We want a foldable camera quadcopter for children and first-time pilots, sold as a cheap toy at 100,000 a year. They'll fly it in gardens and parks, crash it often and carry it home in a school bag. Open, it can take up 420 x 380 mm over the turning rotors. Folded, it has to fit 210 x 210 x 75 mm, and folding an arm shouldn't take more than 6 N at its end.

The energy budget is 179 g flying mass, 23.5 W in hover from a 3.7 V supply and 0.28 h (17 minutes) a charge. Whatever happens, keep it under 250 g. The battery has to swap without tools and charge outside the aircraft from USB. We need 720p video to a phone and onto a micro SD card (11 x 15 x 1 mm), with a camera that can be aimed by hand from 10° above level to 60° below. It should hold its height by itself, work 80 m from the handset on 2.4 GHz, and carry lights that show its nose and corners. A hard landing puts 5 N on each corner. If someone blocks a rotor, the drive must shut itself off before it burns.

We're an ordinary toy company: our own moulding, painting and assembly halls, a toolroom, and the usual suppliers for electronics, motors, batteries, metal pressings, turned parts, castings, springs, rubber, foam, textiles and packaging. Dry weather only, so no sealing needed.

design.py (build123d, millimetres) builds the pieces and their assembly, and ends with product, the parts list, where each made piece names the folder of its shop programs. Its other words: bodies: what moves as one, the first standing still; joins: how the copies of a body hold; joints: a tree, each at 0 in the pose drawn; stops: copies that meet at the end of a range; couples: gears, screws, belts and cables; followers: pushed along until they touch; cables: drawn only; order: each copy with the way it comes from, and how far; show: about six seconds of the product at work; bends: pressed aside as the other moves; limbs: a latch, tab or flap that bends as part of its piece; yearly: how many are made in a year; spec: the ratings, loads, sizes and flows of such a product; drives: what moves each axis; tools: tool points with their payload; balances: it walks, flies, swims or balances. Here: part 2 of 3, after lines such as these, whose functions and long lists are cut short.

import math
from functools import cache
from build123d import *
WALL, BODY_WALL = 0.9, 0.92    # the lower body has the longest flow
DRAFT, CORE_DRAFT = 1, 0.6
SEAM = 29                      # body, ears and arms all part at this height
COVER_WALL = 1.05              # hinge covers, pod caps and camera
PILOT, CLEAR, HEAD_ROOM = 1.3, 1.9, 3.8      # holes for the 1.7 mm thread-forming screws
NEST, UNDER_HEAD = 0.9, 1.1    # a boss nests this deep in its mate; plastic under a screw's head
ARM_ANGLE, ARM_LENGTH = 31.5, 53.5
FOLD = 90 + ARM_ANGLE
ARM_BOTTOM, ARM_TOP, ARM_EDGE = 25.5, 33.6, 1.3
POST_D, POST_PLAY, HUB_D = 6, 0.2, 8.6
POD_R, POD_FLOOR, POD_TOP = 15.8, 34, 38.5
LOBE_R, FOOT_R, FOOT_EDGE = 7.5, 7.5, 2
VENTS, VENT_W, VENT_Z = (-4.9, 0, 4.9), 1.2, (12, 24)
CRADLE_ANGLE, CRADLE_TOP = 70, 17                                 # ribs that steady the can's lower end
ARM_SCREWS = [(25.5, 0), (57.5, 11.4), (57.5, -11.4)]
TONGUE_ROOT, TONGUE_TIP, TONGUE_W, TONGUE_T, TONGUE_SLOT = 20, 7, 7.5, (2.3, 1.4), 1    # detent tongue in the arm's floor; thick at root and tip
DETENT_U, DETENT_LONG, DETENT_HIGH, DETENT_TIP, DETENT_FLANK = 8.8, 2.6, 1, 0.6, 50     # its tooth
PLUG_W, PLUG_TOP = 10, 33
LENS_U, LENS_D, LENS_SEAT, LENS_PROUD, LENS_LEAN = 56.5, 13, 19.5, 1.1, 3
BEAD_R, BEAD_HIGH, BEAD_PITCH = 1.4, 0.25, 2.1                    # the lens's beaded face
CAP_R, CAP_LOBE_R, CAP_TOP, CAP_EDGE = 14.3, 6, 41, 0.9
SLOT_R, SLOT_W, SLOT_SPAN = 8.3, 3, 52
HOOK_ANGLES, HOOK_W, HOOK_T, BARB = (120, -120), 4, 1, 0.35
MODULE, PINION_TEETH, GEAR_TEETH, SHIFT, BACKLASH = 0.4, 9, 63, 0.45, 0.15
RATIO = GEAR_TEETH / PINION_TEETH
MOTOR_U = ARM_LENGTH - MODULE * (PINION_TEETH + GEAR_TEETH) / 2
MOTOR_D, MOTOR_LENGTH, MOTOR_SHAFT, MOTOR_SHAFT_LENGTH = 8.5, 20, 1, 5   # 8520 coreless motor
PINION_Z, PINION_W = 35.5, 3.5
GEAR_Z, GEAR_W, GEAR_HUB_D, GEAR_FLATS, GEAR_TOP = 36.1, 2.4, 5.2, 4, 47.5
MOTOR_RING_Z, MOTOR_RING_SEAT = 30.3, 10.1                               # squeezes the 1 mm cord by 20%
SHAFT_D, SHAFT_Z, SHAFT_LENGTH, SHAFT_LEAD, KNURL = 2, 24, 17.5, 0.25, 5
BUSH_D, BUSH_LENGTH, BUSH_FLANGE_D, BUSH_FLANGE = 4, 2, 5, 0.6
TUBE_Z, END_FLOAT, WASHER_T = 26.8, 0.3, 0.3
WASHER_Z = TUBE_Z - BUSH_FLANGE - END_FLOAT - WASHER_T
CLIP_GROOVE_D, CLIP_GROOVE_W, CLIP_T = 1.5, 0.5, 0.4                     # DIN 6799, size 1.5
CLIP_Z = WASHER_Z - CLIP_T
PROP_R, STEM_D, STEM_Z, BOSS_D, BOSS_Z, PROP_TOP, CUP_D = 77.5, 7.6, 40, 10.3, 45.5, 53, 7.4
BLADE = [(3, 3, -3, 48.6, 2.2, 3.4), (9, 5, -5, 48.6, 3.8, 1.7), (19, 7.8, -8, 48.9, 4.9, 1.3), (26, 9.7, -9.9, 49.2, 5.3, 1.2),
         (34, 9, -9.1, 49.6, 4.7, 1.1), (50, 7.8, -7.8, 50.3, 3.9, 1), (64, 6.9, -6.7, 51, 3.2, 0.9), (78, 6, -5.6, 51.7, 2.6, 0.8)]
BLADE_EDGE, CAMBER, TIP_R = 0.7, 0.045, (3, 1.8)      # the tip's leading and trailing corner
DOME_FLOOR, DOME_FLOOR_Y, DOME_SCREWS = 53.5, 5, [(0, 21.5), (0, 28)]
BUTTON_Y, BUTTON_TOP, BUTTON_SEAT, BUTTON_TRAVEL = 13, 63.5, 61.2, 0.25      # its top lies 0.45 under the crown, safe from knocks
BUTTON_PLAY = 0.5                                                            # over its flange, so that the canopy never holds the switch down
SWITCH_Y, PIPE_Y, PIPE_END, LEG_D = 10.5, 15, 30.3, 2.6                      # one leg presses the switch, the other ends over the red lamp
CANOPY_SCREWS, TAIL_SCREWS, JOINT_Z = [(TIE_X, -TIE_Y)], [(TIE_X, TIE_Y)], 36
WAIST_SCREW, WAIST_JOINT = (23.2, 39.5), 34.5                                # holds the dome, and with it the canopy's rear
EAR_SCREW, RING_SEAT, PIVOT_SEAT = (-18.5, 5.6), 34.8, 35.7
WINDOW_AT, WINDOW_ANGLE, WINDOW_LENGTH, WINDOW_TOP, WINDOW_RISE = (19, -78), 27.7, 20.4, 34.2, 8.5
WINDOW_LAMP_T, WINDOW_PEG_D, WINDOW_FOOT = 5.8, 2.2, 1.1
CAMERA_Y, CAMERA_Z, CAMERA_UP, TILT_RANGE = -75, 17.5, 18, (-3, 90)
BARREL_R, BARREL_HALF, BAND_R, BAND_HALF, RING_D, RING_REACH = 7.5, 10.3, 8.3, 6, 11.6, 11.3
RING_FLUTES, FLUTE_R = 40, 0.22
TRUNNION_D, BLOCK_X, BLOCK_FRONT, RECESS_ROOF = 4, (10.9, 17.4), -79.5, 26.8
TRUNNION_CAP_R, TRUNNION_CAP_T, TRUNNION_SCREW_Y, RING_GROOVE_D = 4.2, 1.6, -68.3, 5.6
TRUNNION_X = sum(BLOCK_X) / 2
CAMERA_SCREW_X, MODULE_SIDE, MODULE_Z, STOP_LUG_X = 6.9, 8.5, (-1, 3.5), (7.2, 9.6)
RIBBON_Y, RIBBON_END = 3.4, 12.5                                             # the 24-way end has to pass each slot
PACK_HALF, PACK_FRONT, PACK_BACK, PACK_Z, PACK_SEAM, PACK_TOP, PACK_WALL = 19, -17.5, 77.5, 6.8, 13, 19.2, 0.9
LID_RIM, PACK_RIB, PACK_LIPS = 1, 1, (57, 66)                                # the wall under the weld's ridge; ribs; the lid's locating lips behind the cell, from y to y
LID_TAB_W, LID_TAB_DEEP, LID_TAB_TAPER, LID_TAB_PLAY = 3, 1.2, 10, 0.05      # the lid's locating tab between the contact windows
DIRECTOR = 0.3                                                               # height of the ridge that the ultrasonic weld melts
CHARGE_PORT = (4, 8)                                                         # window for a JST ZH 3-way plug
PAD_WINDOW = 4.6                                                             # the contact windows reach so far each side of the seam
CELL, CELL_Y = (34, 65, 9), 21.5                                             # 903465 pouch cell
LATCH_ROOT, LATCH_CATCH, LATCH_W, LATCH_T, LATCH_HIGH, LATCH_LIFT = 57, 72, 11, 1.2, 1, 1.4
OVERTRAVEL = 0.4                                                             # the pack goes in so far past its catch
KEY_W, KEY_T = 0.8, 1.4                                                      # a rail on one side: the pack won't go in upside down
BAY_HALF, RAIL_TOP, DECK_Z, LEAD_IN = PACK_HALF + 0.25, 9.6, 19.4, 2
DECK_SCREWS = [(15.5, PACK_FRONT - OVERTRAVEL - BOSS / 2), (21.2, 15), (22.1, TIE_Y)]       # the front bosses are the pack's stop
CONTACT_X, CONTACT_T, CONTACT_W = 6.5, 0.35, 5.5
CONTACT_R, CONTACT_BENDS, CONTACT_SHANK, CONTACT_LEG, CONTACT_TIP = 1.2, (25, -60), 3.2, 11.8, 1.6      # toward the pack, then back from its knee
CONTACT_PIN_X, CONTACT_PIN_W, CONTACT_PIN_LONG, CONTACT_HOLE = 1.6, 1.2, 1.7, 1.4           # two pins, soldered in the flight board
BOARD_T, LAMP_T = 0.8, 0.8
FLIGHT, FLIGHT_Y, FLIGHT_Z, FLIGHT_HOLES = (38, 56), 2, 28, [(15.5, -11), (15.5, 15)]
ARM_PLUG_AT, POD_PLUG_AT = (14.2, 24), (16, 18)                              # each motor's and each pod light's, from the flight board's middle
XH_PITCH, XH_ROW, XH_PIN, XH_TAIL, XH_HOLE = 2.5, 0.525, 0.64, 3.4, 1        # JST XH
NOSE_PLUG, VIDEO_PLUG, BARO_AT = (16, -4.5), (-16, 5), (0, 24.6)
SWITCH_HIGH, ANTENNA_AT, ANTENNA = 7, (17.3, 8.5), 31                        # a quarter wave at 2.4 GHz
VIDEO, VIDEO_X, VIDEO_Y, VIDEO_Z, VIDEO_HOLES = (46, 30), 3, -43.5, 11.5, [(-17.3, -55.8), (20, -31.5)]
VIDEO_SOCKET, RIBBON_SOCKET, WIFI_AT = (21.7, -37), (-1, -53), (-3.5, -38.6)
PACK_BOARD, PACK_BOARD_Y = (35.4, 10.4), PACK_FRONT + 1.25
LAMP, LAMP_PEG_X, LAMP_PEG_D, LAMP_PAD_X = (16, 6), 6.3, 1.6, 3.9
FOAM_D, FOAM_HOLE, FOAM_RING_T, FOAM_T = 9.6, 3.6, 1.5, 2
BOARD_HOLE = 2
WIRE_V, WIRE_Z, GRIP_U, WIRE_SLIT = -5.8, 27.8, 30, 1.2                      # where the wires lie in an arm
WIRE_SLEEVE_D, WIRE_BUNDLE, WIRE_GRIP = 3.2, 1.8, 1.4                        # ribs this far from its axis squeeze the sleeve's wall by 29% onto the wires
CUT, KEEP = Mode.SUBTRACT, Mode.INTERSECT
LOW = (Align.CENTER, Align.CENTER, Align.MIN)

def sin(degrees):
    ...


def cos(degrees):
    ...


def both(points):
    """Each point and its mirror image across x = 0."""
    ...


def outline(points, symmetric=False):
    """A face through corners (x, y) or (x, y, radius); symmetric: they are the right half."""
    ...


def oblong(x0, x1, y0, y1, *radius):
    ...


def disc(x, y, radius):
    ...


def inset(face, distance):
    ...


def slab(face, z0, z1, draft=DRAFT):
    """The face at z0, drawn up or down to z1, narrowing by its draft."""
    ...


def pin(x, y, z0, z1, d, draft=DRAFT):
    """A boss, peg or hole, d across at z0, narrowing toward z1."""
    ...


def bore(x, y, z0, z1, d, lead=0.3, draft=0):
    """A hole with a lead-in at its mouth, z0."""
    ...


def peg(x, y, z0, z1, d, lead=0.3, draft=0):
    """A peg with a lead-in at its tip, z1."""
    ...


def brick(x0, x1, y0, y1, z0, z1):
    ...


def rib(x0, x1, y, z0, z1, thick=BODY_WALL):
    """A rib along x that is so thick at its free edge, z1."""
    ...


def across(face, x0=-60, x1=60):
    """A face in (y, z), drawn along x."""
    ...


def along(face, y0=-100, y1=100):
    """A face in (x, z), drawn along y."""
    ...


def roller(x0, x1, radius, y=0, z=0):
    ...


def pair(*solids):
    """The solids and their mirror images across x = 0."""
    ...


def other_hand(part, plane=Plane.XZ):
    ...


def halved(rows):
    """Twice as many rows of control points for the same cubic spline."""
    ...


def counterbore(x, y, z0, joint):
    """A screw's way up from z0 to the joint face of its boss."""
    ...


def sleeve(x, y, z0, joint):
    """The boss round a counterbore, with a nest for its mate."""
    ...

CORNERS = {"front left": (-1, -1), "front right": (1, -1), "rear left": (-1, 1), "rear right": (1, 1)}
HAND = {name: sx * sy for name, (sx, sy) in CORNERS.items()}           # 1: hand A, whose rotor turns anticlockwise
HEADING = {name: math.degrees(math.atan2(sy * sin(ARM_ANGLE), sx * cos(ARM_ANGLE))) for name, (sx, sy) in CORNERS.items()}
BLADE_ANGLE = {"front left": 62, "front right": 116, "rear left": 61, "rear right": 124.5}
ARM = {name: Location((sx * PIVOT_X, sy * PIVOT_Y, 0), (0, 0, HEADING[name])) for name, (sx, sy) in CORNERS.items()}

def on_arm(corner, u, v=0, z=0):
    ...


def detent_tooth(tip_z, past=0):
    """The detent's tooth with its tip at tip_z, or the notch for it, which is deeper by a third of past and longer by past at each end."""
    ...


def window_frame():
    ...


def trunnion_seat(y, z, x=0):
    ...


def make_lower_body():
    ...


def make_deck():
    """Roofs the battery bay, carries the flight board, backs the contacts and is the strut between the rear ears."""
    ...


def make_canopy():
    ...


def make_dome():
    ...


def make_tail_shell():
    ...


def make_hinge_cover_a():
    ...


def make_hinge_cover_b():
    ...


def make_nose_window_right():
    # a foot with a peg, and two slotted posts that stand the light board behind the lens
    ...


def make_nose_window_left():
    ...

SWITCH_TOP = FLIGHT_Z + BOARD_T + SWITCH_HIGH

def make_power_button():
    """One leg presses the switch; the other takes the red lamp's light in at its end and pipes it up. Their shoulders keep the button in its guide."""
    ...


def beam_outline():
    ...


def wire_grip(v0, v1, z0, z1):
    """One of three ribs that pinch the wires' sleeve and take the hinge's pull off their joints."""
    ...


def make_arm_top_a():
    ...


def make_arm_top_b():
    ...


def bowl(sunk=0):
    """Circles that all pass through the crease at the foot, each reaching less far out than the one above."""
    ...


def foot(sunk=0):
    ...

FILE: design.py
@cache
def arm_bottom_form():
    with BuildPart() as form:
        add([slab(beam_outline(), SEAM, ARM_BOTTOM), foot()])
        add(bowl())
        add(detent_tooth(ARM_BOTTOM - DETENT_HIGH))
    return form.part


def wire_mouth():
    """The slit at the seam where the wires leave the arm's root, wide enough for the fold. It ends at a round post, which they bend over."""
    return slab(outline([(6, -7), (-2, -7), (-7, -2), (-7, 1), (-14, 3), (-14, -14), (6, -14)]), SEAM, SEAM - WIRE_SLIT, 0).cut(wire_post())


def wire_post():
    return pin(6, -8.5, ARM_BOTTOM + 0.5, SEAM, 1.8)


def tongue():
    """Tapers from its root, where a pad ties it to the screw's sleeve."""
    (root, tip), half, end = TONGUE_T, TONGUE_W / 2, ARM_SCREWS[0][0] - 2
    side = outline([(TONGUE_TIP, ARM_BOTTOM), (end, ARM_BOTTOM), (end, ARM_BOTTOM + root), (TONGUE_ROOT, ARM_BOTTOM + root), (TONGUE_TIP, ARM_BOTTOM + tip)])
    return along(side, -half, half)


def motor_cradle():
    """Three ribs, 0.05 clear of the can's lower end, with a lead-in."""
    end, side = POD_FLOOR - MOTOR_LENGTH, MOTOR_D / 2 + 0.05
    ribs = [rib(side - 0.3, FOOT_R + 3, 0, 0.5, CRADLE_TOP).moved(Pos(MOTOR_U, 0) * Rot(0, 0, angle)) for angle in (CRADLE_ANGLE, -CRADLE_ANGLE)]
    can = bore(MOTOR_U, 0, CRADLE_TOP, end - 0.1, 2 * side + 0.05, 0.5, CORE_DRAFT)
    return [s.cut(can) for s in (*ribs, rib(MOTOR_U - FOOT_R, MOTOR_U - 2.4, 2.5, 0.5, CRADLE_TOP))]


@cache
def arm_bottom_room():
    with BuildPart() as room:
        add([slab(inset(beam_outline(), WALL), SEAM, ARM_BOTTOM + WALL), foot(WALL), wire_mouth()])
        add(bowl(WALL))
        # wire grip and post, hinge hub, lens socket and screw bosses
        add([tongue(), *motor_cradle(), *(wire_grip(v0, v1, ARM_BOTTOM, SEAM) for v0, v1 in ((WIRE_V - 2.4, WIRE_V - WIRE_GRIP), (WIRE_V + WIRE_GRIP, WIRE_V + 2.6))),
             wire_post(), pin(0, 0, ARM_BOTTOM, SEAM, HUB_D), pin(LENS_U, 0, 2, LENS_SEAT, LENS_D + 2.5, 0.6),
             *(sleeve(u, v, 15 if v else ARM_BOTTOM, SEAM - NEST) for u, v in ARM_SCREWS)], mode=CUT)
    return room.part


def arm_bottom_pockets():
    """Pivot bore, the slot round the detent tongue, lens hole and screw ways: the cavity forms them."""
    half, z0, z1 = TONGUE_W / 2, ARM_BOTTOM - 0.1, ARM_BOTTOM + WALL + 0.3
    slot = brick(TONGUE_TIP - TONGUE_SLOT, TONGUE_ROOT, -half - TONGUE_SLOT, half + TONGUE_SLOT, z0, z1).cut(brick(TONGUE_TIP, TONGUE_ROOT, -half, half, z0, z1))
    return [bore(0, 0, ARM_BOTTOM, SEAM, POST_D + POST_PLAY, draft=CORE_DRAFT), slot, pin(LENS_U, 0, 1, LENS_SEAT, LENS_D + 0.45, 0.55),
            *(s for u, v in ARM_SCREWS for s in counterbore(u, v, 15, SEAM - NEST))]


def foot_vents():
    """Formed by a slide that leaves toward the pivot."""
    return [across(oblong(v - VENT_W / 2, v + VENT_W / 2, *VENT_Z, 0.5), MOTOR_U - FOOT_R - 2, MOTOR_U + 0.8 - math.sqrt((FOOT_R - WALL - 0.3) ** 2 - (abs(v) + VENT_W / 2) ** 2)) for v in VENTS]


@cache
def make_arm_bottom_a():
    with BuildPart() as bottom:
        add(arm_bottom_form())
        add(arm_bottom_room(), mode=CUT)
        add([*arm_bottom_pockets(), *foot_vents()], mode=CUT)
    return bottom.part


def make_arm_bottom_b():
    return other_hand(make_arm_bottom_a())


def cap_outline(sunk=0):
    return disc(0, 0, CAP_R - sunk).fuse(disc(MOTOR_U - ARM_LENGTH, 0, CAP_LOBE_R - sunk)).clean().faces()[0]


def cap_room():
    return slab(cap_outline(COVER_WALL + 0.1), POD_TOP, CAP_TOP - COVER_WALL, 2)


def make_pod_cap():
    inner = CAP_R - HOOK_T
    hook = outline([(inner - 0.2, CAP_TOP - COVER_WALL), (CAP_R - 0.3, CAP_TOP - COVER_WALL), (CAP_R - 0.13, POD_TOP), (CAP_R - 0.08, POD_FLOOR - 0.05), (CAP_R + BARB, POD_FLOOR - 0.05),
                    (CAP_R + BARB, POD_FLOOR - 0.4), (CAP_R - 0.2, POD_FLOOR - 1.7), (inner - 0.1, POD_FLOOR - 1.7)])
    with BuildPart() as cap:
        add(slab(cap_outline(), POD_TOP, CAP_TOP, 2))
        fillet(cap.faces().sort_by(Axis.Z)[-1].edges(), CAP_EDGE)
        add(cap_room(), mode=CUT)
        add([along(hook, -HOOK_W / 2, HOOK_W / 2).moved(Rot(0, 0, angle)) & pin(0, 0, 30, 42, 2 * (CAP_R + BARB), 0) for angle in HOOK_ANGLES])
        with BuildSketch(Plane.XY.offset(CAP_TOP)):
            Circle(STEM_D / 2 + 0.4)
            with Locations((MOTOR_U - ARM_LENGTH, 0)):
                Circle(1.9)
            for middle in (0, 120, 240):
                SlotArc(Edge.make_circle(SLOT_R, start_angle=middle - SLOT_SPAN / 2, end_angle=middle + SLOT_SPAN / 2), SLOT_W)
        extrude(amount=-COVER_WALL, mode=CUT)
    return cap.part


def make_guard_plug():
    """Blanks the socket for a propeller guard."""
    z0, z1 = SEAM, PLUG_TOP - 0.1
    with BuildPart() as plug:
        add(pin(0, 0, z0, z1, 2 * POD_R, 0.6))
        add(slab(oblong(POD_R - 2.2, POD_R + 1, -PLUG_W / 2 + 0.25, PLUG_W / 2 - 0.25), z0, z1, 0.6), mode=KEEP)
        add([slab(oblong(POD_R - 4.5, POD_R - 1.5, -0.9, 0.9), z0, z1, 0.6), slab(oblong(POD_R - 5, POD_R - 3.8, -3.5, 3.5), z0, z1, 0.6)])
    return plug.part


def lens_face(sunk=0):
    """The bowl's shape, standing proud of it at the outer end and running out into it toward the foot."""
    return bowl(sunk - LENS_PROUD).rotate(Axis((LENS_U + LENS_D / 2, 0, LENS_SEAT), (0, 1, 0)), LENS_LEAN)


def lens_cup():
    return pin(LENS_U, 0, LENS_SEAT + 1.1, 2, LENS_D - 2.2) & lens_face(WALL).moved(Pos(0, 0, 0.3))


def lens_beads():
    """They scatter the light."""
    face = lens_face()
    spots = [((i + j % 2 / 2) * BEAD_PITCH * 0.8, j * BEAD_PITCH * cos(30)) for i in range(-4, 4) for j in range(-2, 3)]
    hits = [face.find_intersection_points(Axis((LENS_U + u, v, 0), (0, 0, 1)))[0] for u, v in spots if math.hypot(u, v) < LENS_D / 2 - 1.5]
    return [Solid.make_sphere(BEAD_R).moved(Pos(point - normal * (BEAD_R - BEAD_HIGH)) * Rot(90, 0, 0)) for point, normal in hits]


@cache
def make_pod_lens():
    top = LENS_SEAT + 1.1
    with BuildPart() as lens:
        add(pin(LENS_U, 0, LENS_SEAT, 2, LENS_D, 0.55))
        add(lens_face().fuse(*lens_beads()), mode=KEEP)
        add(pin(LENS_U, 0, LENS_SEAT, top, LENS_D + 1.4, 0))
        add(slab(oblong(LENS_U - 2.5, LENS_U + 2.5, -8, 8, 1), LENS_SEAT, top, 0))
        add(lens_cup(), mode=CUT)
        add([peg(LENS_U, v, top, top + LAMP_T + 0.8, LAMP_PEG_D - 0.1, 0.25) for v in (LAMP_PEG_X, -LAMP_PEG_X)])
    return lens.part


# ================================================================ rotor drives
def gear_outline(teeth, shift, tip, thinned):
    """Involute spur teeth of 20 degrees, one centred on +x."""
    pitch = MODULE * teeth / 2
    base, root = pitch * cos(20), pitch - MODULE * (1.4 - shift)
    involute = lambda r: math.sqrt(r * r / base ** 2 - 1) - math.acos(base / r) if r > base else 0
    thick = MODULE * (math.pi / 2 + 2 * shift * math.tan(math.radians(20))) - thinned
    spot = lambda k, side, r: Vector(r, 0).rotate(Axis.Z, 360 * k / teeth + side * math.degrees(thick / 2 / pitch + involute(pitch) - involute(r)))
    low, edges = max(root, base), []
    for k in range(teeth):
        for side in (-1, 1):
            edges.append(Edge.make_three_point_arc(*(spot(k, side, r) for r in (low, (low + tip) / 2, tip))))
            if low > root:
                edges.append(Edge.make_line(spot(k, side, root), spot(k, side, low)))
        edges += [Edge.make_line(spot(k, -1, tip), spot(k, 1, tip)), Edge.make_line(spot(k, 1, root), spot(k + 1, -1, root))]
    return Face(Wire(edges))


def drive_outline(grown=0):
    """The gear's hub with its two flats, which the propeller sits on."""
    return (disc(0, 0, GEAR_HUB_D / 2 + grown) & oblong(-5, 5, -GEAR_FLATS / 2 - grown, GEAR_FLATS / 2 + grown)).faces()[0]


def make_main_gear():
    top, web = GEAR_Z + GEAR_W, 1
    with BuildPart() as gear:
        add(slab(gear_outline(GEAR_TEETH, -SHIFT, MODULE * (GEAR_TEETH / 2 + 1 - SHIFT), 2 * BACKLASH / 3), GEAR_Z, top, 0))
        add(pin(0, 0, GEAR_Z, top - web, 21.8), mode=CUT)
        add([pin(0, 0, top, POD_FLOOR + WALL + BUSH_FLANGE, 4.8), slab(drive_outline(), top, GEAR_TOP, 0.6)])
        with PolarLocations(7.3, 6):
            add(pin(0, 0, top, GEAR_Z, 6, 0), mode=CUT)
        add([bore(0, 0, POD_FLOOR + WALL + BUSH_FLANGE, SHAFT_Z + SHAFT_LENGTH, SHAFT_D - 0.04), bore(0, 0, GEAR_TOP, GEAR_Z, PILOT, 0.2)], mode=CUT)
    return gear.part


def make_pinion():
    with BuildPart() as pinion:
        add(slab(gear_outline(PINION_TEETH, SHIFT, MODULE * (PINION_TEETH / 2 + 0.8 + SHIFT), BACKLASH / 3), 0, PINION_W, 0))
        add(bore(0, 0, 0, PINION_W, MOTOR_SHAFT - 0.01, 0.15), mode=CUT)      # the motor shaft's knurl bites 0.1 into this bore and is drawn plain
    return pinion.part


def make_rotor_shaft():
    """Ground where it runs, grooved for the clip that carries the lift. Its top is knurled for the gear and drawn plain."""
    with BuildPart() as shaft:
        Cylinder(SHAFT_D / 2, SHAFT_LENGTH, align=LOW)
        chamfer(shaft.edges().filter_by(GeomType.CIRCLE), SHAFT_LEAD)
        with BuildSketch(Plane.XY.offset(CLIP_Z - SHAFT_Z)):
            Circle(SHAFT_D)
            Circle(CLIP_GROOVE_D / 2, mode=CUT)
        extrude(amount=CLIP_GROOVE_W, mode=CUT)
    return shaft.part


def blade_line(row, lift=0, spread=1):
    """Points over a blade's section from the trailing to the leading edge: its camber line, or the upper (lift 1) or lower face (-1)."""
    r, lead, trail, z, drop, thick = row
    shares = [0.5 + (s - 0.5) * spread for s in (0, 0.25, 0.5, 0.75, 1)]
    arch = lambda s: 4 * s * (1 - s)
    return [Vector(r, trail + (lead - trail) * s, z + drop * (s - 0.5) + CAMBER * (lead - trail) * (arch(s) - 0.6) + lift * (BLADE_EDGE + (thick - BLADE_EDGE) * arch(s)) / 2) for s in shares]


@cache
def make_propeller_a():
    sections = []
    for row in halved(halved(BLADE)):
        upper, lower = blade_line(row, 1), blade_line(row, -1)
        sections.append(Wire([Edge.make_spline(upper), Edge.make_line(upper[-1], lower[-1]), Edge.make_spline(lower[::-1]), Edge.make_line(lower[0], upper[0])]))
    _, lead, trail, *_ = BLADE[-1]
    tip = outline([(0, -30), (PROP_R - 8, -30), (PROP_R - 8, trail - 1.7), (PROP_R - 0.5, trail + 0.2, TIP_R[1]), (PROP_R, lead - 0.3, TIP_R[0]), (PROP_R - 8, lead + 1.5), (PROP_R - 8, 30), (0, 30)])
    blade = Solid.make_loft(sections) & slab(tip, STEM_Z, PROP_TOP + 2, 0)
    hub = outline([(0, STEM_Z), (STEM_D / 2 - 0.1, STEM_Z), (STEM_D / 2, BOSS_Z - 0.6), (BOSS_D / 2 - 0.1, BOSS_Z + 0.6), (BOSS_D / 2, BOSS_Z + 1.7),
                   (BOSS_D / 2, PROP_TOP - 3), (BOSS_D / 2 - 0.06, PROP_TOP, 0.7), (0, PROP_TOP)])
    with BuildPart() as propeller:
        add(Solid.revolve(Plane.XZ * hub, 360, Axis.Z).moved(Rot(0, 0, 90)))
        add([blade, blade.moved(Rot(0, 0, 180))])
        add([pin(0, 0, PROP_TOP, GEAR_TOP + WALL, CUP_D), pin(0, 0, PROP_TOP, GEAR_TOP, CLEAR, 0), slab(drive_outline(0.04), STEM_Z, GEAR_TOP, 0.6),
             pin(0, 0, STEM_Z, STEM_Z + 0.3, GEAR_HUB_D + 0.6, 60), stem_dent()], mode=CUT)
    return propeller.part


def stem_dent():
    """Formed by a slide."""
    return along(oblong(-1.6, 1.6, 42.3, 44.3, 0.6), -STEM_D, 0.7 - STEM_D / 2)


def make_propeller_b():
    return other_hand(make_propeller_a())


# ================================================================ camera: the lens looks along +z, the trunnions lie on x
def camera_half(way):
    with BuildPart() as half:
        add(roller(-BARREL_HALF, BARREL_HALF, BARREL_R) & slab(oblong(-BARREL_HALF, BARREL_HALF, -12, 12), 0, way * 12))
        add(roller(-BAND_HALF, BAND_HALF, BAND_R) & slab(oblong(-BAND_HALF, BAND_HALF, -12, 12), 0, way * 12))
        add(roller(0.7 - BLOCK_X[1], BLOCK_X[1] - 0.7, TRUNNION_D / 2) & brick(-20, 20, -12, 12, 0, way * 12))
        add(camera_room(way), mode=CUT)
    return half.part


def camera_room(way):
    return roller(-BARREL_HALF, BARREL_HALF, BARREL_R - COVER_WALL) & slab(oblong(COVER_WALL - BARREL_HALF, BARREL_HALF - COVER_WALL, -12, 12), 0, way * 12)


def make_camera_front():
    with BuildPart() as front:
        add(camera_half(1))
        add([pin(0, 0, BAND_R - 2.5, RING_REACH, RING_D, 0.6), pin(0, 0, BARREL_R - 0.9, MODULE_Z[1], 9.6)])
        chamfer(front.faces().sort_by(Axis.Z)[-1].edges(), 0.4)
        with PolarLocations(RING_D / 2, RING_FLUTES):
            add(pin(0, 0, RING_REACH, BAND_R + 0.3, 2 * FLUTE_R, 0), mode=CUT)
        add(pair(pin(CAMERA_SCREW_X, 0, 8, 0, 5.2) & roller(-BARREL_HALF, BARREL_HALF, BARREL_R - 0.5)))
        add([pin(0, 0, MODULE_Z[1], RING_REACH, 7.3, 0.6), bore(0, 0, RING_REACH, RING_REACH - 2, 7.8, 0.5),
             *(bore(x, 0, 0, 4.8, 1.05, 0.2) for x in (CAMERA_SCREW_X, -CAMERA_SCREW_X))], mode=CUT)
    return front.part


def camera_back_pockets():
    """Screw ways and the ribbon's slot."""
    return [slab(oblong(-RIBBON_END / 2 - 0.25, RIBBON_END / 2 + 0.25, RIBBON_Y - 0.7, RIBBON_Y + 0.7), -10, MODULE_Z[0], 0.6),
            *pair(pin(CAMERA_SCREW_X, 0, -10, -WALL, 3.1, 0.6), pin(CAMERA_SCREW_X, 0, -2, 0, 1.6, 0))]


def make_camera_back():
    inside, half = roller(-BARREL_HALF, BARREL_HALF, BARREL_R - 0.5), MODULE_SIDE / 2 + 0.1
    with BuildPart() as back:
        add(camera_half(-1))
        add([s & inside for s in pair(pin(CAMERA_SCREW_X, 0, -8, 0, 5.3), slab(oblong(3.2, 4.8, -7, 7), -8, MODULE_Z[0], 0.6))])
        add([slab(oblong(-4.8, 4.8, y0, y1), -8, 0, 0.6) & inside for y0, y1 in ((half - 0.08, 8), (-8, 0.08 - half))])
        add([brick(x0, x1, -1.6, 0.8, -9.1, 0.7 - BARREL_R) for x0, x1 in [(-STOP_LUG_X[1], -STOP_LUG_X[1] + 1.1), (STOP_LUG_X[1] - 1.1, STOP_LUG_X[1])]])
        add([*camera_back_pockets(), brick(-half, half, -half, half, MODULE_Z[0], 0)], mode=CUT)
    return back.part


def make_trunnion_cap():
    half, screw = (BLOCK_X[1] - BLOCK_X[0]) / 2 - 0.3, TRUNNION_SCREW_Y - CAMERA_Y
    with BuildPart() as cap:
        add(roller(-half, half, TRUNNION_CAP_R) & slab(oblong(-half, half, -9, 9), 0, -6))
        add(slab(outline([(half, 0), (half, screw + 2.6, 1.5)], symmetric=True), 0, -TRUNNION_CAP_T))
        add([*trunnion_seat(0, 0), pin(0, screw, 0, -TRUNNION_CAP_T, CLEAR, 0)], mode=CUT)
    return cap.part


# ================================================================ battery pack
def pack_outline():
    return outline([(PACK_HALF, PACK_FRONT, 1.5), (PACK_HALF, PACK_BACK, 5)], symmetric=True)


def pack_windows(way, reach=0):
    """Over the plus and minus pads, and at the side for the plug of the USB charging lead. way: 1 in the lid, -1 in the tray."""
    (wide, high), behind, z0 = CHARGE_PORT, PACK_BOARD_Y + BOARD_T, PACK_SEAM - way * reach
    return [*pair(brick(CONTACT_X - 3.4, CONTACT_X + 3.4, PACK_FRONT - 1, PACK_BOARD_Y, z0, PACK_SEAM + way * PAD_WINDOW)),
            brick(PACK_HALF - 2, PACK_HALF + 1, behind, behind + wide, z0, PACK_SEAM + way * high / 2)]


def pack_room(z):
    return slab(inset(pack_outline(), LID_RIM if z > PACK_SEAM else PACK_WALL), PACK_SEAM, z)


def pack_half(z):
    """Half a case, from the seam to its floor at z, with its windows and a rib across the floor that holds the board's edge."""
    way = math.copysign(1, z - PACK_SEAM)
    floor, behind = z - way * PACK_WALL, PACK_BOARD_Y + BOARD_T + 0.05
    with BuildPart() as half:
        add(slab(pack_outline(), PACK_SEAM, z))
        chamfer(half.faces().sort_by(Axis.Z)[0 if way < 0 else -1].edges(), 0.6)
        add([pack_room(floor), *pack_windows(way)], mode=CUT)
        add(slab(oblong(0.6 - PACK_HALF, PACK_HALF - 0.6, behind - 0.05, behind + PACK_RIB), floor, floor - way * PACK_RIB, 2))
        add(pair(rib(11, PACK_HALF - 0.6, CELL_Y + CELL[1] / 2 + 0.9, floor, floor - way * 3)))        # stops for the cell
    return half.part


def latch_slot():
    half, z0, z1 = LATCH_W / 2, PACK_Z - 0.1, PACK_Z + PACK_WALL + 0.3
    return brick(-half - 1, half + 1, LATCH_ROOT, LATCH_CATCH + 2, z0, z1).cut(brick(-half, half, LATCH_ROOT, LATCH_CATCH + 1, z0, z1))


def lid_tab(y0, y1, play=0):
    """Locates the lid's front within the wall's own thickness, clear of the cell; with play, the tray's notch for it."""
    half, deep = LID_TAB_W / 2 + play, LID_TAB_DEEP + 4 * play
    return along(outline([(half - deep * sin(LID_TAB_TAPER), PACK_SEAM - deep), (half, PACK_SEAM)], symmetric=True), y0, y1)


def tray_notch():
    return lid_tab(PACK_FRONT - 1, PACK_BOARD_Y, LID_TAB_PLAY)


def make_battery_tray():
    barb = outline([(LATCH_CATCH - 4.5, PACK_Z), (LATCH_CATCH - 1.5, PACK_Z - LATCH_HIGH), (LATCH_CATCH, PACK_Z - LATCH_HIGH), (LATCH_CATCH, PACK_Z)])
    with BuildPart() as tray:
        add(pack_half(PACK_Z))
        add([latch_slot(), tray_notch()], mode=CUT)
        add([across(barb, -LATCH_W / 2, LATCH_W / 2), brick(-LATCH_W / 2, LATCH_W / 2, LATCH_ROOT - 2, LATCH_CATCH + 1, PACK_Z, PACK_Z + LATCH_T)])
        add(slab(oblong(PACK_HALF - 0.3, PACK_HALF + KEY_W, 45, 68, 0.3), PACK_SEAM, PACK_SEAM - KEY_T))
        add(slab(oblong(-7, 7, PACK_BACK - 0.6, PACK_BACK + 0.8), PACK_SEAM, PACK_Z - 1, 0.6))        # lip for a fingernail
    return tray.part


def pack_lips():
    """Locate the lid's rear in the tray for welding."""
    inside, (y0, y1) = PACK_HALF - PACK_WALL, PACK_LIPS
    return pair(slab(oblong(inside - 1.06, inside - 0.03, y0, y1), PACK_SEAM, PACK_SEAM - 1.2),
                slab(oblong(inside - 1.13, PACK_HALF - 0.6, y0 - 0.1, y1 + 0.1), PACK_TOP - PACK_WALL, PACK_SEAM, 0.6))


def energy_director():
    """A ridge of 90 degrees along the middle of the lid's rim; the weld melts it into the tray's."""
    flank = lambda side: Solid.make_loft([inset(pack_outline(), PACK_WALL / 2 - side * (0.03 + less)).outer_wire().moved(Pos(0, 0, z)) for less, z in ((DIRECTOR, PACK_SEAM), (0, PACK_SEAM - DIRECTOR))], ruled=True)
    return flank(1).cut(flank(-1), *pack_windows(1, 1))


def make_battery_lid():
    with BuildPart() as lid:
        add(pack_half(PACK_TOP))
        add([*pack_lips(), lid_tab(PACK_FRONT, PACK_FRONT + LID_RIM)])
        add(energy_director())
        add(slab(oblong(-3.5, 3.5, LATCH_CATCH - PACK_RIB - 0.1, LATCH_CATCH), PACK_TOP - PACK_WALL, PACK_Z + LATCH_T + LATCH_LIFT, 0.6))      # stops the latch under a thumb
    return lid.part


def contact_path():
    """The middle of the strip in (y, z), from its shoulders: the ends of its straights and the middles of its bends."""
    radius, heading = CONTACT_R + CONTACT_T / 2, 0
    points = [Vector(0, CONTACT_T / 2), Vector(CONTACT_SHANK, CONTACT_T / 2)]
    for turn, straight in zip(CONTACT_BENDS, (CONTACT_LEG, CONTACT_TIP)):
        inward = lambda angle: Vector(-sin(angle), cos(angle)) * math.copysign(radius, turn)
        centre = points[-1] + inward(heading)
        points += [centre - inward(heading + share * turn) for share in (0.5, 1)]
        heading += turn
        points.append(points[-1] + Vector(cos(heading), sin(heading)) * straight)
    return points


def contact_back():
    """Where the shank's back lies when the knee touches the pack's pad."""
    lean = CONTACT_BENDS[0]
    return PACK_BOARD_Y - CONTACT_T - (2 * CONTACT_R + CONTACT_T) * (1 - cos(lean)) - CONTACT_LEG * sin(lean)


def make_battery_contact():
    """Hangs from the flight board by two pins and leans toward the pack, which bends it back."""
    p = [(point.X, point.Y) for point in contact_path()]
    with BuildPart() as contact:
        with BuildLine(Plane.YZ) as middle:
            for a, b in (p[0:2], p[3:5], p[6:8]):
                Line(a, b)
            ThreePointArc(*p[1:4])
            ThreePointArc(*p[4:7])
        with BuildSketch(Plane.XZ):
            Rectangle(CONTACT_W, CONTACT_T, align=(Align.CENTER, Align.MIN))
        sweep(path=middle.wire())
        with BuildSketch():
            with GridLocations(2 * CONTACT_PIN_X, 0, 2, 1):
                Rectangle(CONTACT_PIN_W, CONTACT_PIN_LONG, align=(Align.CENTER, Align.MAX))
        extrude(amount=CONTACT_T)
    return contact.part


# ================================================================ boards
def bare_board(size, thick, radius, holes=()):
    """holes: x, y, diameter."""
    with BuildPart() as board:
        with BuildSketch():
            RectangleRounded(*size, radius)
            for x, y, d in holes:
                with Locations((x, y)):
                    Circle(d / 2, mode=CUT)
        extrude(amount=thick)
    return board.part


def contact_pins():
    """The plus contact's, on the flight board."""
    return [(CONTACT_X + s * CONTACT_PIN_X, contact_back() + CONTACT_T / 2 - FLIGHT_Y) for s in (1, -1)]


def make_flight_board():
    plug_pins = [(sx * ARM_PLUG_AT[0] + s * XH_PITCH / 2, sy * ARM_PLUG_AT[1] - sx * XH_ROW, XH_HOLE) for sx, sy in CORNERS.values() for s in (1, -1)]
    return bare_board(FLIGHT, BOARD_T, 2, [*((x, y - FLIGHT_Y, BOARD_HOLE) for x, y in both(FLIGHT_HOLES)), *((x, y, CONTACT_HOLE) for x, y in both(contact_pins())), *plug_pins])


def make_video_board():
    return bare_board(VIDEO, BOARD_T, 2, [(x - VIDEO_X, y - VIDEO_Y, BOARD_HOLE) for x, y in VIDEO_HOLES])


def make_battery_board():
    return bare_board(PACK_BOARD, BOARD_T, 1)


def make_light_board():
    return bare_board(LAMP, LAMP_T, 1, both([(LAMP_PEG_X, 0, LAMP_PEG_D)]))


def make_sensor_ring():
    """Sticky on both faces; it stands round the pressure sensor, so that no adhesive comes near its port."""
    with BuildPart() as ring:
        with BuildSketch():
            Circle(FOAM_D / 2)
            Circle(FOAM_HOLE / 2, mode=CUT)
        extrude(amount=FOAM_RING_T)
    return ring.part


def make_sensor_foam():
    """Dry, open-cell and 0.55 above the sensor: it lets the air's pressure through, and keeps rotor wash and light off."""
    with BuildPart() as foam:
        Cylinder(FOAM_D / 2, FOAM_T, align=LOW)
    return foam.part


# ================================================================ bought parts
def turned(section):
    with BuildPart() as part:
        with BuildSketch(Plane.XZ):
            Polygon(*section, align=None)
        revolve(axis=Axis.Z)
    return part.part


def make_tapping_screw(d, length):
    head, high = 1.9 * d, 0.83 * d
    with BuildPart() as screw:
        add(turned([(0, -length), (0.1 * d, -length), (d / 2, 0.8 * d - length), (d / 2, 0), (head / 2, 0), (head / 2, 0.58 * high), (0.34 * head, high), (0, high)]))
        with Locations((0, 0, high)):
            Box(0.55 * head, 0.14 * head, high, mode=CUT)
            Box(0.14 * head, 0.55 * head, high, mode=CUT)
    return screw.part


def make_motor_can():
    r = MOTOR_D / 2
    return turned([(0, -MOTOR_LENGTH), (r, -MOTOR_LENGTH), (r, -0.4), (r - 0.4, 0), (MOTOR_SHAFT / 2 + 0.02, 0), (MOTOR_SHAFT / 2 + 0.02, -2), (3.5, -2), (3.5, -17), (0, -17)])


def make_motor_rotor():
    return turned([(0, -16.9), (3.3, -16.9), (3.3, -2.1), (MOTOR_SHAFT / 2, -2.1), (MOTOR_SHAFT / 2, MOTOR_SHAFT_LENGTH), (0, MOTOR_SHAFT_LENGTH)])


def make_bush():
    r = SHAFT_D / 2 + 0.02
    return turned([(r, -BUSH_LENGTH), (BUSH_D / 2 - 0.2, -BUSH_LENGTH), (BUSH_D / 2, 0.3 - BUSH_LENGTH), (BUSH_D / 2, 0), (BUSH_FLANGE_D / 2, 0), (BUSH_FLANGE_D / 2, BUSH_FLANGE), (r, BUSH_FLANGE)])


def make_thrust_washer():
    return turned([(1.1, 0), (2.5, 0), (2.5, WASHER_T), (1.1, WASHER_T)])

def make_e_clip():
    with BuildPart() as clip:
        with BuildSketch():
            Circle(2)
            Circle(CLIP_GROOVE_D / 2, mode=CUT)
            Polygon((0, 0.64), (-0.5, 0.64), (-2, 0.9), (-2, -0.9), (-0.5, -0.64), (0, -0.64), align=None, mode=CUT)
        extrude(amount=CLIP_T)
    return clip.part


def make_wire_sleeve():
    """Slit along its top, so that it takes leads with their plugs on."""
    with BuildPart() as wire_sleeve:
        add(turned([(WIRE_BUNDLE / 2, -3), (WIRE_SLEEVE_D / 2, -3), (WIRE_SLEEVE_D / 2, 3), (WIRE_BUNDLE / 2, 3)]))
        add(brick(-WIRE_SLEEVE_D, 0, -0.05, 0.05, -3, 3), mode=CUT)
    return wire_sleeve.part


def make_o_ring(inside, cord):
    with BuildPart() as ring:
        Torus((inside + cord) / 2, cord / 2)
    return ring.part


def make_cell():
    with BuildPart() as cell:
        Box(*CELL, align=LOW)
        fillet(cell.edges().filter_by(Axis.Y), 2)
    return cell.part


def make_camera_module():
    front = RING_REACH - 2
    with BuildPart() as module:
        add([brick(-MODULE_SIDE / 2, MODULE_SIDE / 2, -MODULE_SIDE / 2, MODULE_SIDE / 2, *MODULE_Z), pin(0, 0, MODULE_Z[1], front, 7, 0)])
        add(Solid.make_cone(2.2, 1.3, 0.7, Plane((0, 0, front), z_dir=(0, 0, -1))), mode=CUT)
        add(Solid.make_sphere(1.7).moved(Pos(0, 0, front - 1.9)))
    return module.part


def make_switch_body():
    with BuildPart() as switch:
        Box(6, 6, 3.5, align=LOW)
        add([pin(0, 0, 3.5, 2.9, 3.6, 0), pin(0, 0, 2.9, 2.4 - BUTTON_TRAVEL, 4.6, 0)], mode=CUT)
    return switch.part


def make_switch_plunger():
    return turned([(0, 2.4), (2.25, 2.4), (2.25, 2.9), (1.75, 2.9), (1.75, SWITCH_HIGH), (0, SWITCH_HIGH)])


def make_antenna(rise=13):
    with BuildPart() as antenna:
        with BuildLine(Plane.XZ) as path:
            FilletPolyline((0, 0), (0, rise), (rise - ANTENNA - 1, rise), radius=2.5)
        with BuildSketch():
            Circle(0.4)
        sweep(path=path.wire())
    return antenna.part


def make_wifi_module():
    with BuildPart() as module:
        Box(18, 19.2, 0.8, align=LOW)
        add([brick(-7.8, 3.5, -8.4, 8.4, 0.8, 3.2), brick(3.5, 7.8, -8.4, 3.5, 0.8, 3.2), pin(6, 6.5, 0.8, 2.6, 2, 0), make_antenna(3.5).moved(Pos(6, 6.5, 2.6))])
    return module.part


def make_connector(ways, pitch, deep, high):
    """An upright header with its keyed plug in it; the small ones' short pins are left out."""
    long = (ways - 1) * pitch + (4.9 if pitch > 2 else 3)
    with BuildPart() as connector:
        Box(long, deep, 0.7 * high, align=LOW)
        Box(long - 1.4, deep - 1.2, high, align=LOW)
        with Locations((0, 0.5 - deep / 2)):
            Box(long / 3, 1, 0.85 * high, align=LOW)
    return connector.part


def make_arm_plug():
    with BuildPart() as plug:
        add(make_connector(2, XH_PITCH, 5.75, BIG_PLUG_HIGH))
        with Locations((XH_PITCH / 2, XH_ROW), (-XH_PITCH / 2, XH_ROW)):
            Box(XH_PIN, XH_PIN, XH_TAIL, align=(Align.CENTER, Align.CENTER, Align.MAX))
    return plug.part


# ================================================================ where everything sits
SIDES = (1, -1)
FLIP = Rot(180, 0, 0)
BY_HAND = {hand: [c for c in CORNERS if HAND[c] == hand] for hand in (1, -1)}
ROTOR = {c: Location(on_arm(c, ARM_LENGTH), (0, 0, BLADE_ANGLE[c])) for c in CORNERS}
MOTOR = {c: ARM[c] * Pos(MOTOR_U, 0, POD_FLOOR) for c in CORNERS}
PINION = {c: Location(on_arm(c, MOTOR_U, 0, PINION_Z), (0, 0, HEADING[c] + 180 - RATIO * (BLADE_ANGLE[c] - HEADING[c] - 180))) for c in CORNERS}
POD = {c: ARM[c] * Pos(ARM_LENGTH, 0) for c in CORNERS}
CAMERA = Location((0, CAMERA_Y, CAMERA_Z), (90 - CAMERA_UP, 0, 0))
FLIGHT_TOP, VIDEO_TOP = FLIGHT_Z + BOARD_T, VIDEO_Z + BOARD_T
POD_LAMP = {c: ARM[c] * Pos(LENS_U, 0, LENS_SEAT + 1.1 + LAMP_T) * Rot(0, 0, -90 * HAND[c]) * FLIP for c in CORNERS}      # its plus pad lies on the outer side
LAMP_SPOT = (window_frame() * Pos(0, WINDOW_LAMP_T)).position
NOSE_LAMP = [Location((s * LAMP_SPOT.X, LAMP_SPOT.Y, SEAM + LAMP[1] / 2), (0, 0, s * WINDOW_ANGLE)) * Rot(90, 0, 0) for s in SIDES]
ARM_PLUG, POD_PLUG = ({c: Vector(sx * x, FLIGHT_Y + sy * y, FLIGHT_TOP) for c, (sx, sy) in CORNERS.items()} for x, y in (ARM_PLUG_AT, POD_PLUG_AT))
PLUG_TURN = {c: 90 + 90 * sx for c, (sx, _) in CORNERS.items()}        # pin 1, plus, lies on the outer side
LIGHT_PLUGS = [*(Pos(POD_PLUG[c]) * Rot(0, 0, PLUG_TURN[c]) for c in CORNERS), *(Pos(s * NOSE_PLUG[0], NOSE_PLUG[1], FLIGHT_TOP) * Rot(0, 0, 90) for s in SIDES)]
BIG_PLUG_HIGH, SMALL_PLUG_HIGH = 9.8, 5.7
SCREWS = {   # 1.7 x 5, by the piece that they fasten
    "arms": [Pos(on_arm(c, u, v, SEAM - NEST - UNDER_HEAD)) * FLIP for c in CORNERS for u, v in ARM_SCREWS],
    "propellers": [ROTOR[c] * Pos(0, 0, GEAR_TOP + WALL) for c in CORNERS],
    "canopy": [Pos(x, y, JOINT_Z - UNDER_HEAD) * FLIP for x, y in both(CANOPY_SCREWS)],
    "tail": [Pos(x, y, JOINT_Z - UNDER_HEAD) * FLIP for x, y in both(TAIL_SCREWS)],
    "waist": [Pos(x, y, WAIST_JOINT - UNDER_HEAD) * FLIP for x, y in both([WAIST_SCREW])],
    "dome": [Pos(x, y, DOME_FLOOR - WALL) * FLIP for x, y in DOME_SCREWS],
    "deck": [Pos(x, y, DECK_Z + WALL) for x, y in both(DECK_SCREWS)],
    "flight": [Pos(x, y, FLIGHT_TOP) for x, y in both(FLIGHT_HOLES)],
    "video": [Pos(x, y, VIDEO_TOP) for x, y in VIDEO_HOLES],
    "ears": [Pos(on_arm(c, *EAR_SCREW, SEAM - NEST - UNDER_HEAD)) * FLIP for c in CORNERS],
    "trunnions": [Pos(s * TRUNNION_X, TRUNNION_SCREW_Y, CAMERA_Z - TRUNNION_CAP_T) * FLIP for s in SIDES]}

if __name__ == "__main__":
    cover_a, top_a, bottom_a, propeller_a = make_hinge_cover_a(), make_arm_top_a(), make_arm_bottom_a(), make_propeller_a()
    cover_b, top_b, bottom_b, propeller_b = make_hinge_cover_b(), make_arm_top_b(), make_arm_bottom_b(), make_propeller_b()
    cap, plug, lens, lamp = make_pod_cap(), make_guard_plug(), make_pod_lens(), make_light_board()
    gear, pinion, shaft, clip, bush, washer = make_main_gear(), make_pinion(), make_rotor_shaft(), make_e_clip(), make_bush(), make_thrust_washer()
    can, rotor, contact, trunnion_cap = make_motor_can(), make_motor_rotor(), make_battery_contact(), make_trunnion_cap()
    screw, pivot_screw, camera_screw = (make_tapping_screw(*size) for size in ((1.7, 5), (2, 6), (1.4, 5)))
    hinge_ring, camera_ring, motor_ring, wire_sleeve = make_o_ring(7, 1.5), make_o_ring(4, 1), make_o_ring(MOTOR_D, 1), make_wire_sleeve()
    arm_plug, light_plug, video_plug = make_arm_plug(), make_connector(2, 1.25, 3.2, SMALL_PLUG_HIGH), make_connector(4, 1.25, 3.2, SMALL_PLUG_HIGH)
    assembly = Compound(children=[
        Location() * make_lower_body(),  # Lower body-1
        Location() * make_deck(),  # Deck-1
        Location() * make_canopy(),  # Canopy-1
        Location() * make_dome(),  # Dome-1
        Location() * make_tail_shell(),  # Tail shell-1
        Location() * make_nose_window_right(),  # Nose window right-1
        Location() * make_nose_window_left(),  # Nose window left-1
        Pos(0, BUTTON_Y) * make_power_button(),  # Power button-1
        *[ARM[c] * cover_a for c in BY_HAND[1]],  # Hinge cover A
        *[ARM[c] * cover_b for c in BY_HAND[-1]],  # Hinge cover B
        *[ARM[c] * Pos(0, 0, (ARM_TOP + RING_SEAT) / 2) * hinge_ring for c in CORNERS],  # Hinge ring
        *[ARM[c] * Pos(0, 0, PIVOT_SEAT) * pivot_screw for c in CORNERS],  # Pivot screw
        *[ARM[c] * top_a for c in BY_HAND[1]],  # Arm top A
        *[ARM[c] * top_b for c in BY_HAND[-1]],  # Arm top B
        *[ARM[c] * bottom_a for c in BY_HAND[1]],  # Arm bottom A
        *[ARM[c] * bottom_b for c in BY_HAND[-1]],  # Arm bottom B
        *[POD[c] * cap for c in CORNERS],  # Pod cap
        *[POD[c] * plug for c in CORNERS],  # Guard plug
        *[ARM[c] * lens for c in CORNERS],  # Pod lens
        *[place * lamp for place in [*POD_LAMP.values(), *NOSE_LAMP]],  # Light board
        *[MOTOR[c] * can for c in BY_HAND[1]],  # Motor A
        *[MOTOR[c] * can for c in BY_HAND[-1]],  # Motor B
        *[MOTOR[c] * rotor for c in BY_HAND[1]],  # Motor rotor A
        *[MOTOR[c] * rotor for c in BY_HAND[-1]],  # Motor rotor B
        *[ARM[c] * Pos(MOTOR_U, 0, MOTOR_RING_Z) * motor_ring for c in CORNERS],  # Motor ring
        *[ARM[c] * Pos(GRIP_U, HAND[c] * WIRE_V, WIRE_Z) * Rot(0, 90, 0) * wire_sleeve for c in CORNERS],  # Wire sleeve
        *[PINION[c] * pinion for c in CORNERS],  # Pinion
        *[ROTOR[c] * gear for c in CORNERS],  # Main gear
        *[ROTOR[c] * Pos(0, 0, SHAFT_Z) * shaft for c in CORNERS],  # Rotor shaft
        *[POD[c] * place * bush for place in (Pos(0, 0, POD_FLOOR + WALL), Pos(0, 0, TUBE_Z) * FLIP) for c in CORNERS],  # Bush
        *[ROTOR[c] * Pos(0, 0, WASHER_Z) * washer for c in CORNERS],  # Thrust washer
        *[POD[c] * Pos(0, 0, CLIP_Z) * clip for c in CORNERS],  # Shaft clip
        *[ROTOR[c] * propeller_a for c in BY_HAND[1]],  # Propeller A
        *[ROTOR[c] * propeller_b for c in BY_HAND[-1]],  # Propeller B
        CAMERA * make_camera_front(),  # Camera front-1
        CAMERA * make_camera_back(),  # Camera back-1
        CAMERA * make_camera_module(),  # Camera module-1
        *[CAMERA * Pos(s * CAMERA_SCREW_X, 0, -WALL) * FLIP * camera_screw for s in SIDES],  # Camera screw
        *[Pos(s * TRUNNION_X, CAMERA_Y, CAMERA_Z) * Rot(0, 90, 0) * camera_ring for s in SIDES],  # Camera ring
        *[Pos(s * TRUNNION_X, CAMERA_Y, CAMERA_Z) * trunnion_cap for s in SIDES],  # Trunnion cap
        Location() * make_battery_tray(),  # Battery tray-1
        Location() * make_battery_lid(),  # Battery lid-1
        Pos(0, CELL_Y, PACK_Z + PACK_WALL) * make_cell(),  # Cell-1
        Pos(0, PACK_BOARD_Y, PACK_Z + PACK_WALL + PACK_BOARD[1] / 2) * Rot(-90, 0, 0) * make_battery_board(),  # Battery board-1
        *[Pos(s * CONTACT_X, contact_back(), FLIGHT_Z) * Rot(-90, 0, 0) * contact for s in SIDES],  # Battery contact
        Pos(0, FLIGHT_Y, FLIGHT_Z) * make_flight_board(),  # Flight board-1
        Pos(VIDEO_X, VIDEO_Y, VIDEO_Z) * make_video_board(),  # Video board-1
        Pos(*WIFI_AT, VIDEO_TOP) * make_wifi_module(),  # Wi-Fi module-1
        Pos(*ANTENNA_AT, FLIGHT_TOP) * Rot(0, 0, 90) * make_antenna(),  # Antenna-1
        Pos(*BARO_AT, FLIGHT_TOP) * make_sensor_ring(),  # Sensor ring-1
        Pos(*BARO_AT, FLIGHT_TOP + FOAM_RING_T) * make_sensor_foam(),  # Sensor foam-1
        Pos(0, SWITCH_Y, FLIGHT_TOP) * make_switch_body(),  # Switch-1
        Pos(0, SWITCH_Y, FLIGHT_TOP) * make_switch_plunger(),  # Switch plunger-1
        *[Pos(ARM_PLUG[c]) * Rot(0, 0, PLUG_TURN[c]) * arm_plug for c in CORNERS],  # Arm plug
        *[place * light_plug for place in LIGHT_PLUGS],  # Light plug
        *[place * video_plug for place in (Pos(*VIDEO_PLUG, FLIGHT_TOP) * Rot(0, 0, 90), Pos(*VIDEO_SOCKET, VIDEO_TOP))],  # Video plug
        *[place * screw for places in SCREWS.values() for place in places],  # Screw
    ])


# ================================================================ product
def made(name, material, finish, **more):
    return {name: {"folder": name.lower().replace(" ", "_"), "material": material, "finish": finish, **more}}


def copy(piece, corner):
    """The name of a corner's copy of a piece; a name that ends in a space takes the hand."""
    if piece.endswith(" "):
        return f"{piece}{'A' if HAND[corner] > 0 else 'B'}-{BY_HAND[HAND[corner]].index(corner) + 1}"
    return f"{piece}-{list(CORNERS).index(corner) + 1}"


def screws(use):
    first = sum(len(places) for places in list(SCREWS.values())[:list(SCREWS).index(use)])
    return [f"Screw-{first + i + 1}" for i in range(len(SCREWS[use]))]


def put(names, way, travel=40):
    return {"put": [names] if isinstance(names, str) else names, "from": way, "travel": travel}


def turn_to(corner, angle):
    """How far a rotor turns forward until its blades lie at that angle."""
    return HAND[corner] * (angle - BLADE_ANGLE[corner]) % 180


UP, DOWN = [0, 0, 1], [0, 0, -1]
FRONT, REAR = list(CORNERS)[:2], list(CORNERS)[2:]
NEIGHBOUR = dict(zip(FRONT + REAR, REAR + FRONT))
CLEAR_OF_FOLD = 16             # blades at this angle to x let the neighbouring arm swing past
SPIN = {c: 1080 + turn_to(c, HEADING[c] if c in FRONT else -HAND[c] * CLEAR_OF_FOLD) for c in CORNERS}
LENGTHWISE = {c: SPIN[c] + CLEAR_OF_FOLD - 90 for c in REAR}
LOOK = Vector(0, -cos(CAMERA_UP), sin(CAMERA_UP))
LANDING = 5                    # newtons on each foot: ten times the weight
BLACK, SILVER = "#1c1c1e plastic", "#c6c6c8 paint"
# Seen from above; the gear turns each propeller the other way
MOTOR_NAME = {hand: f"8520 coreless brushed motor, {sense}, knurled shaft, 3.7 V, 3 A, 53000 rpm free" for hand, sense in (("A", "clockwise"), ("B", "anticlockwise"))}
SWITCH_NAME = "tact switch 6 x 6 x 7, 3.5 N, 12 V 50 mA"
FLIGHT_PLUGS = [*(copy("Arm plug", c) for c in CORNERS), *(f"Light plug-{n + 1}" for n in range(len(LIGHT_PLUGS))), "Video plug-1"]
CONTACTS = ["Battery contact-1", "Battery contact-2"]
bodies = {"frame": [], "camera": ["Camera front-1", "Camera back-1", "Camera module-1", "Camera screw-1", "Camera screw-2"],
          "button": ["Power button-1"], "plunger": ["Switch plunger-1"], "battery": ["Battery tray-1", "Battery lid-1", "Cell-1", "Battery board-1"]}
joins = [["Light board-5", "Nose window right-1", "glue"], ["Light board-6", "Nose window left-1", "glue"],
         ["Battery lid-1", "Battery tray-1", "weld"], ["Cell-1", "Battery tray-1", "glue"], ["Sensor ring-1", "Flight board-1", "glue"], ["Sensor foam-1", "Sensor ring-1", "glue"],
         ["Video plug-2", "Video board-1", "solder"], ["Wi-Fi module-1", "Video board-1", "solder"],
         *([part, "Flight board-1", "solder"] for part in ("Switch-1", "Antenna-1", *FLIGHT_PLUGS, *CONTACTS))]
joints = [{"name": "camera tilt", "type": "hinge", "on": "frame", "moves": "camera", "at": [0, CAMERA_Y, CAMERA_Z], "axis": [1, 0, 0], "range": TILT_RANGE,
           "holds_by": ["Camera ring-1", "Camera front-1"]},
          {"name": "button", "type": "slide", "on": "frame", "moves": "button", "at": [0, BUTTON_Y, BUTTON_SEAT], "axis": DOWN, "range": [-BUTTON_PLAY, BUTTON_TRAVEL], "holds_by": "hand"},
          {"name": "switch", "type": "slide", "on": "frame", "moves": "plunger", "at": [0, SWITCH_Y, SWITCH_TOP], "axis": DOWN, "range": [0, BUTTON_TRAVEL]},
          {"name": "battery", "type": "slide", "on": "frame", "moves": "battery", "at": [0, CELL_Y, PACK_SEAM], "axis": [0, 1, 0], "range": [-OVERTRAVEL, 96],
           "comes_out": True, "after": {"latch": 4.2}, "holds_by": ["Battery tray-1", "Lower body-1"]}]
limbs = [{"name": "latch", "of": "Battery tray-1", "box": [[-LATCH_W / 2 - 0.5, LATCH_ROOT, PACK_Z - LATCH_HIGH - 0.2], [LATCH_W / 2 + 0.5, LATCH_CATCH + 1.5, PACK_Z + LATCH_T + 0.2]],
          "at": [0, LATCH_ROOT, PACK_Z + LATCH_T / 2], "axis": [1, 0, 0], "range": [0, 5.2]}]
followers = [{"joint": "switch", "between": ["Switch plunger-1", "Power button-1"], "toward": -1}]
stops = [{"joint": "camera tilt", "at": TILT_RANGE[1], "between": ["Camera back-1", "Lower body-1"]}]
couples, drives, arm_steps = [], [], []
for i, c in enumerate(CORNERS):
    top, bottom, upper_bush, lower_bush = copy("Arm top ", c), copy("Arm bottom ", c), f"Bush-{i + 1}", f"Bush-{i + 5}"
    motor, armature, small, large, spindle = (copy(p, c) for p in ("Motor ", "Motor rotor ", "Pinion", "Main gear", "Rotor shaft"))
    arm_screws = screws("arms")[3 * i:3 * i + 3]
    bodies[f"{c} arm"] = [top, bottom, motor, upper_bush, lower_bush, *arm_screws, *(copy(p, c) for p in ("Motor ring", "Wire sleeve", "Pod cap", "Guard plug", "Pod lens", "Light board"))]
    bodies[f"{c} rotor"] = [large, spindle, screws("propellers")[i], *(copy(p, c) for p in ("Propeller ", "Thrust washer", "Shaft clip"))]
    bodies[f"{c} armature"] = [armature, small]
    joins += [[motor, top, "press"], [copy("Motor ring", c), top, "press"], [upper_bush, top, "press"], [lower_bush, top, "press"], [small, armature, "press"], [spindle, large, "press"],
              [copy("Shaft clip", c), spindle, "snap"], [copy("Wire sleeve", c), bottom, "clamp"], [copy("Pod cap", c), top, "snap"], [copy("Pod lens", c), bottom, "glue"],
              [copy("Light board", c), copy("Pod lens", c), "glue"]]
    # The tongue, 11 N a mm, sits 0.2 to 0.3 lifted and bears with 9 N as its tooth leaves the notch: 180 N mm, with the ring's 49 about 4 N at the pod
    joints += [{"name": f"{c} fold", "type": "hinge", "on": "frame", "moves": f"{c} arm", "at": on_arm(c, 0, 0, SEAM), "axis": [0, 0, -HAND[c]], "range": [0, FOLD],
                "after": {f"{c} rotor": turn_to(c, HEADING[c]), f"{NEIGHBOUR[c]} rotor": turn_to(NEIGHBOUR[c], -HAND[NEIGHBOUR[c]] * CLEAR_OF_FOLD)},
                "holds_by": [copy("Hinge ring", c), top]},
               {"name": f"{c} rotor", "type": "hinge", "on": f"{c} arm", "moves": f"{c} rotor", "at": on_arm(c, ARM_LENGTH, 0, POD_FLOOR), "axis": [0, 0, HAND[c]]},
               {"name": f"{c} motor", "type": "hinge", "on": f"{c} arm", "moves": f"{c} armature", "at": on_arm(c, MOTOR_U, 0, POD_FLOOR), "axis": [0, 0, HAND[c]]}]
    stops += [{"joint": f"{c} fold", "at": end, "between": [bottom, "Lower body-1"]} for end in (0, FOLD)]
    limbs.append({"name": f"{c} detent", "of": bottom, "box": [[TONGUE_TIP - 0.5, -TONGUE_W / 2 - 0.5, ARM_BOTTOM - DETENT_HIGH - 0.2], [TONGUE_ROOT, TONGUE_W / 2 + 0.5, ARM_BOTTOM + TONGUE_T[0] + 0.2]],
                  "at": on_arm(c, TONGUE_ROOT, 0, ARM_BOTTOM + TONGUE_T[0] / 2), "axis": [-sin(HEADING[c]), cos(HEADING[c]), 0], "range": [0, 4.3]})
    followers.append({"joint": f"{c} detent", "between": [f"{c} detent", "Lower body-1"], "toward": -1})
    couples.append({"follows": f"{c} motor", "drive": f"{c} rotor", "ratio": -RATIO, "between": [small, large]})
    # 0.65 mN m an ampere and 0.45 ohm, through 7:1 at 90%: full throttle is 2.2 A, 5600 rpm and 0.68 N; hover takes 0.5 N and 6.2 mN m; peak is at the 3 A limit
    drives.append({"joint": f"{c} rotor", "by": [motor, armature], "rated": 0.0084, "peak": 0.0115, "speed": 34000, "brake": False})
    arm_steps += [{"group": f"{c} motor", "steps": [{"put": [motor, armature]}, put(small, UP, 10)]},
                  {"group": f"{c} gear", "steps": [{"put": [large]}, put(spindle, DOWN, 10)]},
                  {"group": f"{c} bowl", "steps": [{"put": [bottom]}, put(copy("Pod lens", c), UP), put(copy("Light board", c), UP), put(copy("Wire sleeve", c), UP)]},
                  {"group": f"{c} arm", "steps": [{"put": [top]}, put(upper_bush, UP), put(lower_bush, DOWN), put(copy("Motor ring", c), DOWN), put(f"@{c} motor", DOWN), put(f"@{c} gear", UP),
                                                  put(copy("Thrust washer", c), DOWN), put(copy("Shaft clip", c), on_arm(c, 1) - on_arm(c, 0), 10), put(copy("Guard plug", c), DOWN),
                                                  put(f"@{c} bowl", DOWN), put(arm_screws, DOWN), put(copy("Pod cap", c), UP)]}]


MOTOR_LEADS, LIGHT_LEADS = {1: ("red", "blue"), -1: ("white", "black")}, ("yellow", "brown")      # plus, minus


def wire(d, colour, *stations):
    """stations: (body, point, direction)."""
    points = [Vector(station[1]) for station in stations]
    even = lambda i: (points[i] - points[i - 1]).normalized() + (points[i + 1] - points[i]).normalized()
    return {"d": d, "finish": colour, "through": [[body, points[i], (Vector(way[0]) if way else even(i)).normalized()] for i, (body, _, *way) in enumerate(stations)]}
